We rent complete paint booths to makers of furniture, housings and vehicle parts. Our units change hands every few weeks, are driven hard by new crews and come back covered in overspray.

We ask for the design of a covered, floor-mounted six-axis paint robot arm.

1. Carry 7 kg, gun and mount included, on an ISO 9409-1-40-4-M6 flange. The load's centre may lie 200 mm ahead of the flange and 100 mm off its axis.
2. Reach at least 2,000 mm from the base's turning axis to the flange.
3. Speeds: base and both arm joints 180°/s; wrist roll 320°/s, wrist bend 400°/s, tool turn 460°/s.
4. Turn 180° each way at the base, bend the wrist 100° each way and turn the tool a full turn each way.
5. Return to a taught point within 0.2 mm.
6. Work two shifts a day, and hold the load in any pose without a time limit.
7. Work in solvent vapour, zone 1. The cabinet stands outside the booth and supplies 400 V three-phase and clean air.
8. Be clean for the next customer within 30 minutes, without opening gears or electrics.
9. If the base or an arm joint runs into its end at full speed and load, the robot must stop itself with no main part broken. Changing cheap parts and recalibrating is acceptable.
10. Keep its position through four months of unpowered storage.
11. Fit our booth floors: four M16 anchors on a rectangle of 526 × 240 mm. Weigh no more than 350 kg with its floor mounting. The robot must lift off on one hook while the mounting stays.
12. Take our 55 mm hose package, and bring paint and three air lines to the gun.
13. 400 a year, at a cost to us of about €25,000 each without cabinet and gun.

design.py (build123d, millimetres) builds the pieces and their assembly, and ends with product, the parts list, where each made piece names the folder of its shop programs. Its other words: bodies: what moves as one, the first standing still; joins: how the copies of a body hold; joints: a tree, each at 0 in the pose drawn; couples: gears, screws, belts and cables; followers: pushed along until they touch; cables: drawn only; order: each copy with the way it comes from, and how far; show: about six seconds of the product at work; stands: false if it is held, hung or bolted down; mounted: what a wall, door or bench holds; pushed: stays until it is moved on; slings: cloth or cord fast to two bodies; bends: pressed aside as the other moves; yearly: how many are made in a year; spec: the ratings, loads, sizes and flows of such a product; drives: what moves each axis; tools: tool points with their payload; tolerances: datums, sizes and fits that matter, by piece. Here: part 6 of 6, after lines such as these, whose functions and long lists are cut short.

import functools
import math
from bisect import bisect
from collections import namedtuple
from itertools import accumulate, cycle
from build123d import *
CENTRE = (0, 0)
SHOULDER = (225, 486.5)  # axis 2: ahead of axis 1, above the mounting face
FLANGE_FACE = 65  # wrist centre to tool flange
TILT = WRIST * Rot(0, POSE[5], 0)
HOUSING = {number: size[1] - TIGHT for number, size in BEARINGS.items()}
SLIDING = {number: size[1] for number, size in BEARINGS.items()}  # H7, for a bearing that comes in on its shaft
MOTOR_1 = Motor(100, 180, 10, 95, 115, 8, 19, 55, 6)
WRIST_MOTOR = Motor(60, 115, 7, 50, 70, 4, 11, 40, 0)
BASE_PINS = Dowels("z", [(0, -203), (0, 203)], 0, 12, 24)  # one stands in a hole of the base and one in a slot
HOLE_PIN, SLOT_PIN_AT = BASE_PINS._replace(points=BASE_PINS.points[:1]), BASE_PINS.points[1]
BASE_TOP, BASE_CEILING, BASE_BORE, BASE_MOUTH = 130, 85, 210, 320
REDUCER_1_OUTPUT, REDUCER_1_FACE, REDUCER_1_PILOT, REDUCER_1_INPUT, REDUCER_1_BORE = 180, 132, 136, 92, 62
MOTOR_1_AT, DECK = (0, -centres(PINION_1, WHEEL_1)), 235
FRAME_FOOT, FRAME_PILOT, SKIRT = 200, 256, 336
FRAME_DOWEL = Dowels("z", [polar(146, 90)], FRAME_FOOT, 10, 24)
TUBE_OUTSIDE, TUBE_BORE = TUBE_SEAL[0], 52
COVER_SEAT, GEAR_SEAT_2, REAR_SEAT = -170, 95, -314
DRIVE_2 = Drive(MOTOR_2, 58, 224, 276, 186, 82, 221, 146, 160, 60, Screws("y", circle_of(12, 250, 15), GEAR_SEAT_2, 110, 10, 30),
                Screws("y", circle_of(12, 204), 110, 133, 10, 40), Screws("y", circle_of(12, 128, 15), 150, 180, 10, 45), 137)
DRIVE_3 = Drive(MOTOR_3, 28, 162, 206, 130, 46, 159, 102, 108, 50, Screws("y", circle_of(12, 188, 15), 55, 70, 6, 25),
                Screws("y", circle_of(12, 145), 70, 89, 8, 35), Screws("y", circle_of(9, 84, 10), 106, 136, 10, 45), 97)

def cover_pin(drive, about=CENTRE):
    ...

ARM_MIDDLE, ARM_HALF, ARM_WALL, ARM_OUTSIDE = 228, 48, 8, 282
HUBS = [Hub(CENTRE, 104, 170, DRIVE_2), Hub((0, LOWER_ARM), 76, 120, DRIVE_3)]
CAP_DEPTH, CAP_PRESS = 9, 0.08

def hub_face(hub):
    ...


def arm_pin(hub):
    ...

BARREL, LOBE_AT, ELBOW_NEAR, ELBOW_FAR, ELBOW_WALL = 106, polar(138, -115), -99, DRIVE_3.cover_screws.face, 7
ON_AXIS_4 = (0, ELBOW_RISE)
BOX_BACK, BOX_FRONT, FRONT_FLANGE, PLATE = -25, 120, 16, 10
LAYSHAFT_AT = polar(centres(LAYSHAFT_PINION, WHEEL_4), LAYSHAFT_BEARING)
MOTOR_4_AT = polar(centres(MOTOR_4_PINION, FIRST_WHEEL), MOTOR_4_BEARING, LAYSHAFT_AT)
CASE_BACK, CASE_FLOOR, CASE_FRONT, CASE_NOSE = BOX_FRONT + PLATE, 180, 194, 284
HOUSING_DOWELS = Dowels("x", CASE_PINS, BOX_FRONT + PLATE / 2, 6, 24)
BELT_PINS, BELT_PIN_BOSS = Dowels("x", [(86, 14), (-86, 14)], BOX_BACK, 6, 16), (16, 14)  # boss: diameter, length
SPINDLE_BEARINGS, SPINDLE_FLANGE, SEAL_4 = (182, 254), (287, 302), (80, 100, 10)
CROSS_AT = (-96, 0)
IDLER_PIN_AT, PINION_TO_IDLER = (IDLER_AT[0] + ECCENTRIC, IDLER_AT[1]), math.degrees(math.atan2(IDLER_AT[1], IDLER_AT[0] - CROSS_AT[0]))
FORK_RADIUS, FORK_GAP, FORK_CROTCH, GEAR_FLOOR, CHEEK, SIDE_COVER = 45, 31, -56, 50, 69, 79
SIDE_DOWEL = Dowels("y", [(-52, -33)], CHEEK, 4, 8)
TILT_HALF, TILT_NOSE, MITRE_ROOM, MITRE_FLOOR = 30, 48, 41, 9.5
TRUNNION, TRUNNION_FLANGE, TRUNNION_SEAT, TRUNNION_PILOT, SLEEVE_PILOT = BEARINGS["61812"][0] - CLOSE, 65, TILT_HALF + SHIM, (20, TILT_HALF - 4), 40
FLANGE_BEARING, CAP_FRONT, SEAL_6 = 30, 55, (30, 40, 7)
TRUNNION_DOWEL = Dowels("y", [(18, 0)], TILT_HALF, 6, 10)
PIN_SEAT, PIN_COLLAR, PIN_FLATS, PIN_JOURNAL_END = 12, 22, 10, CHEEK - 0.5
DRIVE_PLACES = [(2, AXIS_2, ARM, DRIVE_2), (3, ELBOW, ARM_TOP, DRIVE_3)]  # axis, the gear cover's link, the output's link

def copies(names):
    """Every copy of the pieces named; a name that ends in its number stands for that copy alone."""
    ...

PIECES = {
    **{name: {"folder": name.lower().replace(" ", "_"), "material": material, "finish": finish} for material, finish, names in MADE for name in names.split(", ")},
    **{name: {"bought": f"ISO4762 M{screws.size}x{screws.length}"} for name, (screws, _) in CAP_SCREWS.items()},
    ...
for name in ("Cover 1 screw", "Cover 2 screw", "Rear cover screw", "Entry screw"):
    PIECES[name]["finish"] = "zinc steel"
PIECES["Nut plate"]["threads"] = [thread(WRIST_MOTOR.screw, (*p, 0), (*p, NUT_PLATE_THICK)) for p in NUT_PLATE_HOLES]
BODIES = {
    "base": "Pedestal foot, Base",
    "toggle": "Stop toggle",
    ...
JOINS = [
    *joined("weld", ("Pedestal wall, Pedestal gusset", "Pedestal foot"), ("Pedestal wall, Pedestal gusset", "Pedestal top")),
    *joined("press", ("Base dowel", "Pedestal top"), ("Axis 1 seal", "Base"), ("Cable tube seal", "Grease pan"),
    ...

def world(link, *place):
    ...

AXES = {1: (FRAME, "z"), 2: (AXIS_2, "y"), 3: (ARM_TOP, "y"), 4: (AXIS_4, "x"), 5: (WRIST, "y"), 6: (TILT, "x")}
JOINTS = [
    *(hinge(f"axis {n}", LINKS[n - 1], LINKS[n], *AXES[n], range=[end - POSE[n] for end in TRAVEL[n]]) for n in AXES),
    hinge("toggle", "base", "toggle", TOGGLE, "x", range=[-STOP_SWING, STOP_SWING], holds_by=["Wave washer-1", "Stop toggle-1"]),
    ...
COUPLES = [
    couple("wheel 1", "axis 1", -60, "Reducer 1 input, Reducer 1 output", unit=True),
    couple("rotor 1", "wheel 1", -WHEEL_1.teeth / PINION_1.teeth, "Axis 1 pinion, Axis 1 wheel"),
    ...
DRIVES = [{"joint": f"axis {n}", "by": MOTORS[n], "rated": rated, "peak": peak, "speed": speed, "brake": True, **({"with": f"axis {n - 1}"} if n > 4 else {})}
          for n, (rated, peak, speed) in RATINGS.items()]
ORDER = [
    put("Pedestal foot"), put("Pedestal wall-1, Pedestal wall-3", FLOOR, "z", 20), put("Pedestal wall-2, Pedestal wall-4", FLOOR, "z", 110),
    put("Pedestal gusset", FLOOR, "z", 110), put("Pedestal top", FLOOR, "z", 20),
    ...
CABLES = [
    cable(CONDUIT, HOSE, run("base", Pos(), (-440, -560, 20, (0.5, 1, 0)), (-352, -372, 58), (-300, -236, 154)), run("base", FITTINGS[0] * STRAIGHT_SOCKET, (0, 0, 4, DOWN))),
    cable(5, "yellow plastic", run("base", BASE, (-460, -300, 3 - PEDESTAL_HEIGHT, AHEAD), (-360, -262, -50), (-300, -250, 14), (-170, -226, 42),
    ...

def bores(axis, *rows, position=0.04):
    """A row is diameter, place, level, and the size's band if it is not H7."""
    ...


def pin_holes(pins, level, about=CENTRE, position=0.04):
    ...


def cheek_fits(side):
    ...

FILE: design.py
CLOSE_FITS = {
    "Pedestal top": pin_holes(BASE_PINS, -6, position=0.06),
    "Base": bores("z", (BASE_BORE, CENTRE, BASE_CEILING + 10), position=0.06) + pin_holes(HOLE_PIN, 6, position=0.06),
    "Gear case": bores("z", (REDUCER_1_PILOT, CENTRE, REDUCER_1_FACE + 3), (MOTOR_1.pilot, MOTOR_1_AT, DECK - 2), (TUBE_OUTSIDE, CENTRE, DECK - 10)) + pin_holes(FRAME_DOWEL, FRAME_FOOT - 5),
    "Frame": bores("z", (FRAME_PILOT, CENTRE, FRAME_FOOT + 4), position=0.06) + bores("y", (DRIVE_2.spigot, SHOULDER, GEAR_SEAT_2 - 10), position=0.06)
             + pin_holes(FRAME_DOWEL, FRAME_FOOT + 5) + pin_holes(cover_pin(DRIVE_2), GEAR_SEAT_2 - 5, SHOULDER),
    **{f"Axis {n} gear cover": bores("y", (drive.body, CENTRE, drive.rear + 10), (drive.motor.pilot, CENTRE, drive.motor_face + 2)) + pin_holes(cover_pin(drive), drive.cover_screws.face + 5)
       for n, _, _, drive in DRIVE_PLACES},
    "Lower arm": [fit for hub in HUBS for fit in (*bores("y", (hub.mouth, hub.at, ARM_OUTSIDE - CAP_DEPTH / 2), position=0.2),
                                                  *bores("y", (hub.drive.pilot, hub.at, hub_face(hub) + 3), position=0.1),
                                                  *pin_holes(arm_pin(hub), hub_face(hub) + 3, position=0.1))],
    "Elbow housing": bores("y", (DRIVE_3.spigot, CENTRE, ELBOW_FAR - 10), position=0.06) + pin_holes(HOUSING_DOWELS, BOX_FRONT - 4, ON_AXIS_4, position=0.05)
                     + pin_holes(cover_pin(DRIVE_3), ELBOW_FAR - 5, position=0.06) + pin_holes(BELT_PINS, BOX_BACK + 4, ON_AXIS_4, position=0.06),
    "Belt plate": bores("x", (SLIDING["6904"], CENTRE, BOX_BACK - PLATE / 2)) + pin_holes(BELT_PINS, BOX_BACK - PLATE / 2),
    "Gear plate": bores("x", (SLIDING["6000"], LAYSHAFT_AT, CASE_BACK - 4), (WRIST_MOTOR.pilot, MOTOR_4_AT, BOX_FRONT + 2), position=0.03) + pin_holes(HOUSING_DOWELS, HOUSING_DOWELS.face),
    "Axis 4 case": bores("x", *((HOUSING["61914"], CENTRE, x + 8, "JS6") for x in SPINDLE_BEARINGS), (SLIDING["6000"], LAYSHAFT_AT, CASE_FLOOR + 4), position=0.03)
                   + pin_holes(HOUSING_DOWELS, CASE_BACK + 4),
    "Wrist fork": cheek_fits(1) + cheek_fits(-1),
    "Wrist side cover": bores("y", (SLIDING["6000"], CROSS_AT, CHEEK + 4), (PIN_SEAT, IDLER_PIN_AT, CHEEK + 2), position=0.03) + pin_holes(SIDE_DOWEL, CHEEK + 2),
    "Tilt housing": bores("x", (HOUSING["3005"], CENTRE, FLANGE_BEARING + 8, "JS6"), position=0.03)
                    + bores("y", (TRUNNION_PILOT[0], CENTRE, TILT_HALF - 2), (SLEEVE_PILOT, CENTRE, 3 - TILT_HALF), position=0.03) + pin_holes(TRUNNION_DOWEL, TILT_HALF - 3),
}
TOLERANCES = {name: {"general": "ISO 2768-mK", "features": features} for name, features in CLOSE_FITS.items()}
product = {
    "name": "Sleeved six-axis paint robot",
    "yearly": 400,
    "pieces": PIECES,
    "bodies": {body: copies(names) for body, names in BODIES.items()},
    "joins": JOINS,
    "joints": JOINTS,
    "couples": COUPLES,
    "followers": [{"joint": "toggle", "between": ["Stop toggle-1", "Frame-1"], "pushed": True}],
    # The wrist cover is close-fitting elastane knit: it stretches over the outside of axis 5's bend, and the gun mount brushes it aside
    "slings": [[cover, "upper arm", "tilt"] for cover in copies("Wrist cover near, Wrist cover far")],
    "bends": [[cover, piece] for cover in copies("Wrist cover near, Wrist cover far") for piece in copies("Tool flange, Tool dowel, Tool screw, Gun adapter, Gun bracket, Bracket screw")],
    "drives": DRIVES,
    "tools": [{"on": "Tool flange-1", "at": world(TILT, FLANGE_FACE, 0, 0), "payload_kg": 7}],
    "cables": CABLES,
    "order": ORDER,
    "tolerances": {**TOLERANCES, "together": [["Stop wedge", "Axis 3 gear cover"]]},
    "show": [{"move": {f"axis {n}": angle for n, angle in zip(AXES, pose)}, "seconds": seconds} for *pose, seconds in [
        (-28, 46, -40, 24, 10, -35, 1), (-1, 33, -26, 1, 3, -2, 0.6), (26, 44, -38, -22, 9, 33, 0.6), (26, 41, -20, -28, -5, 41, 0.4), (-1, 31, -9, 2, -12, -2, 0.6),
        (-28, 43, -22, 30, -4, -44, 0.6), (0, 36, -2, 0, -68, 0, 0.7), (0, 34, -40, 0, 55, 0, 0.9), (0, 0, 0, 0, 0, 0, 1)]],
    "stands": False,
    "mounted": ["Pedestal foot-1"],
    # 250 kg of robot, and an estimated 55 kg of pedestal
    "spec": {"grams": 305000, "volts": 400, "mates": [["Tool flange-1", "PCD 40"]]},
}
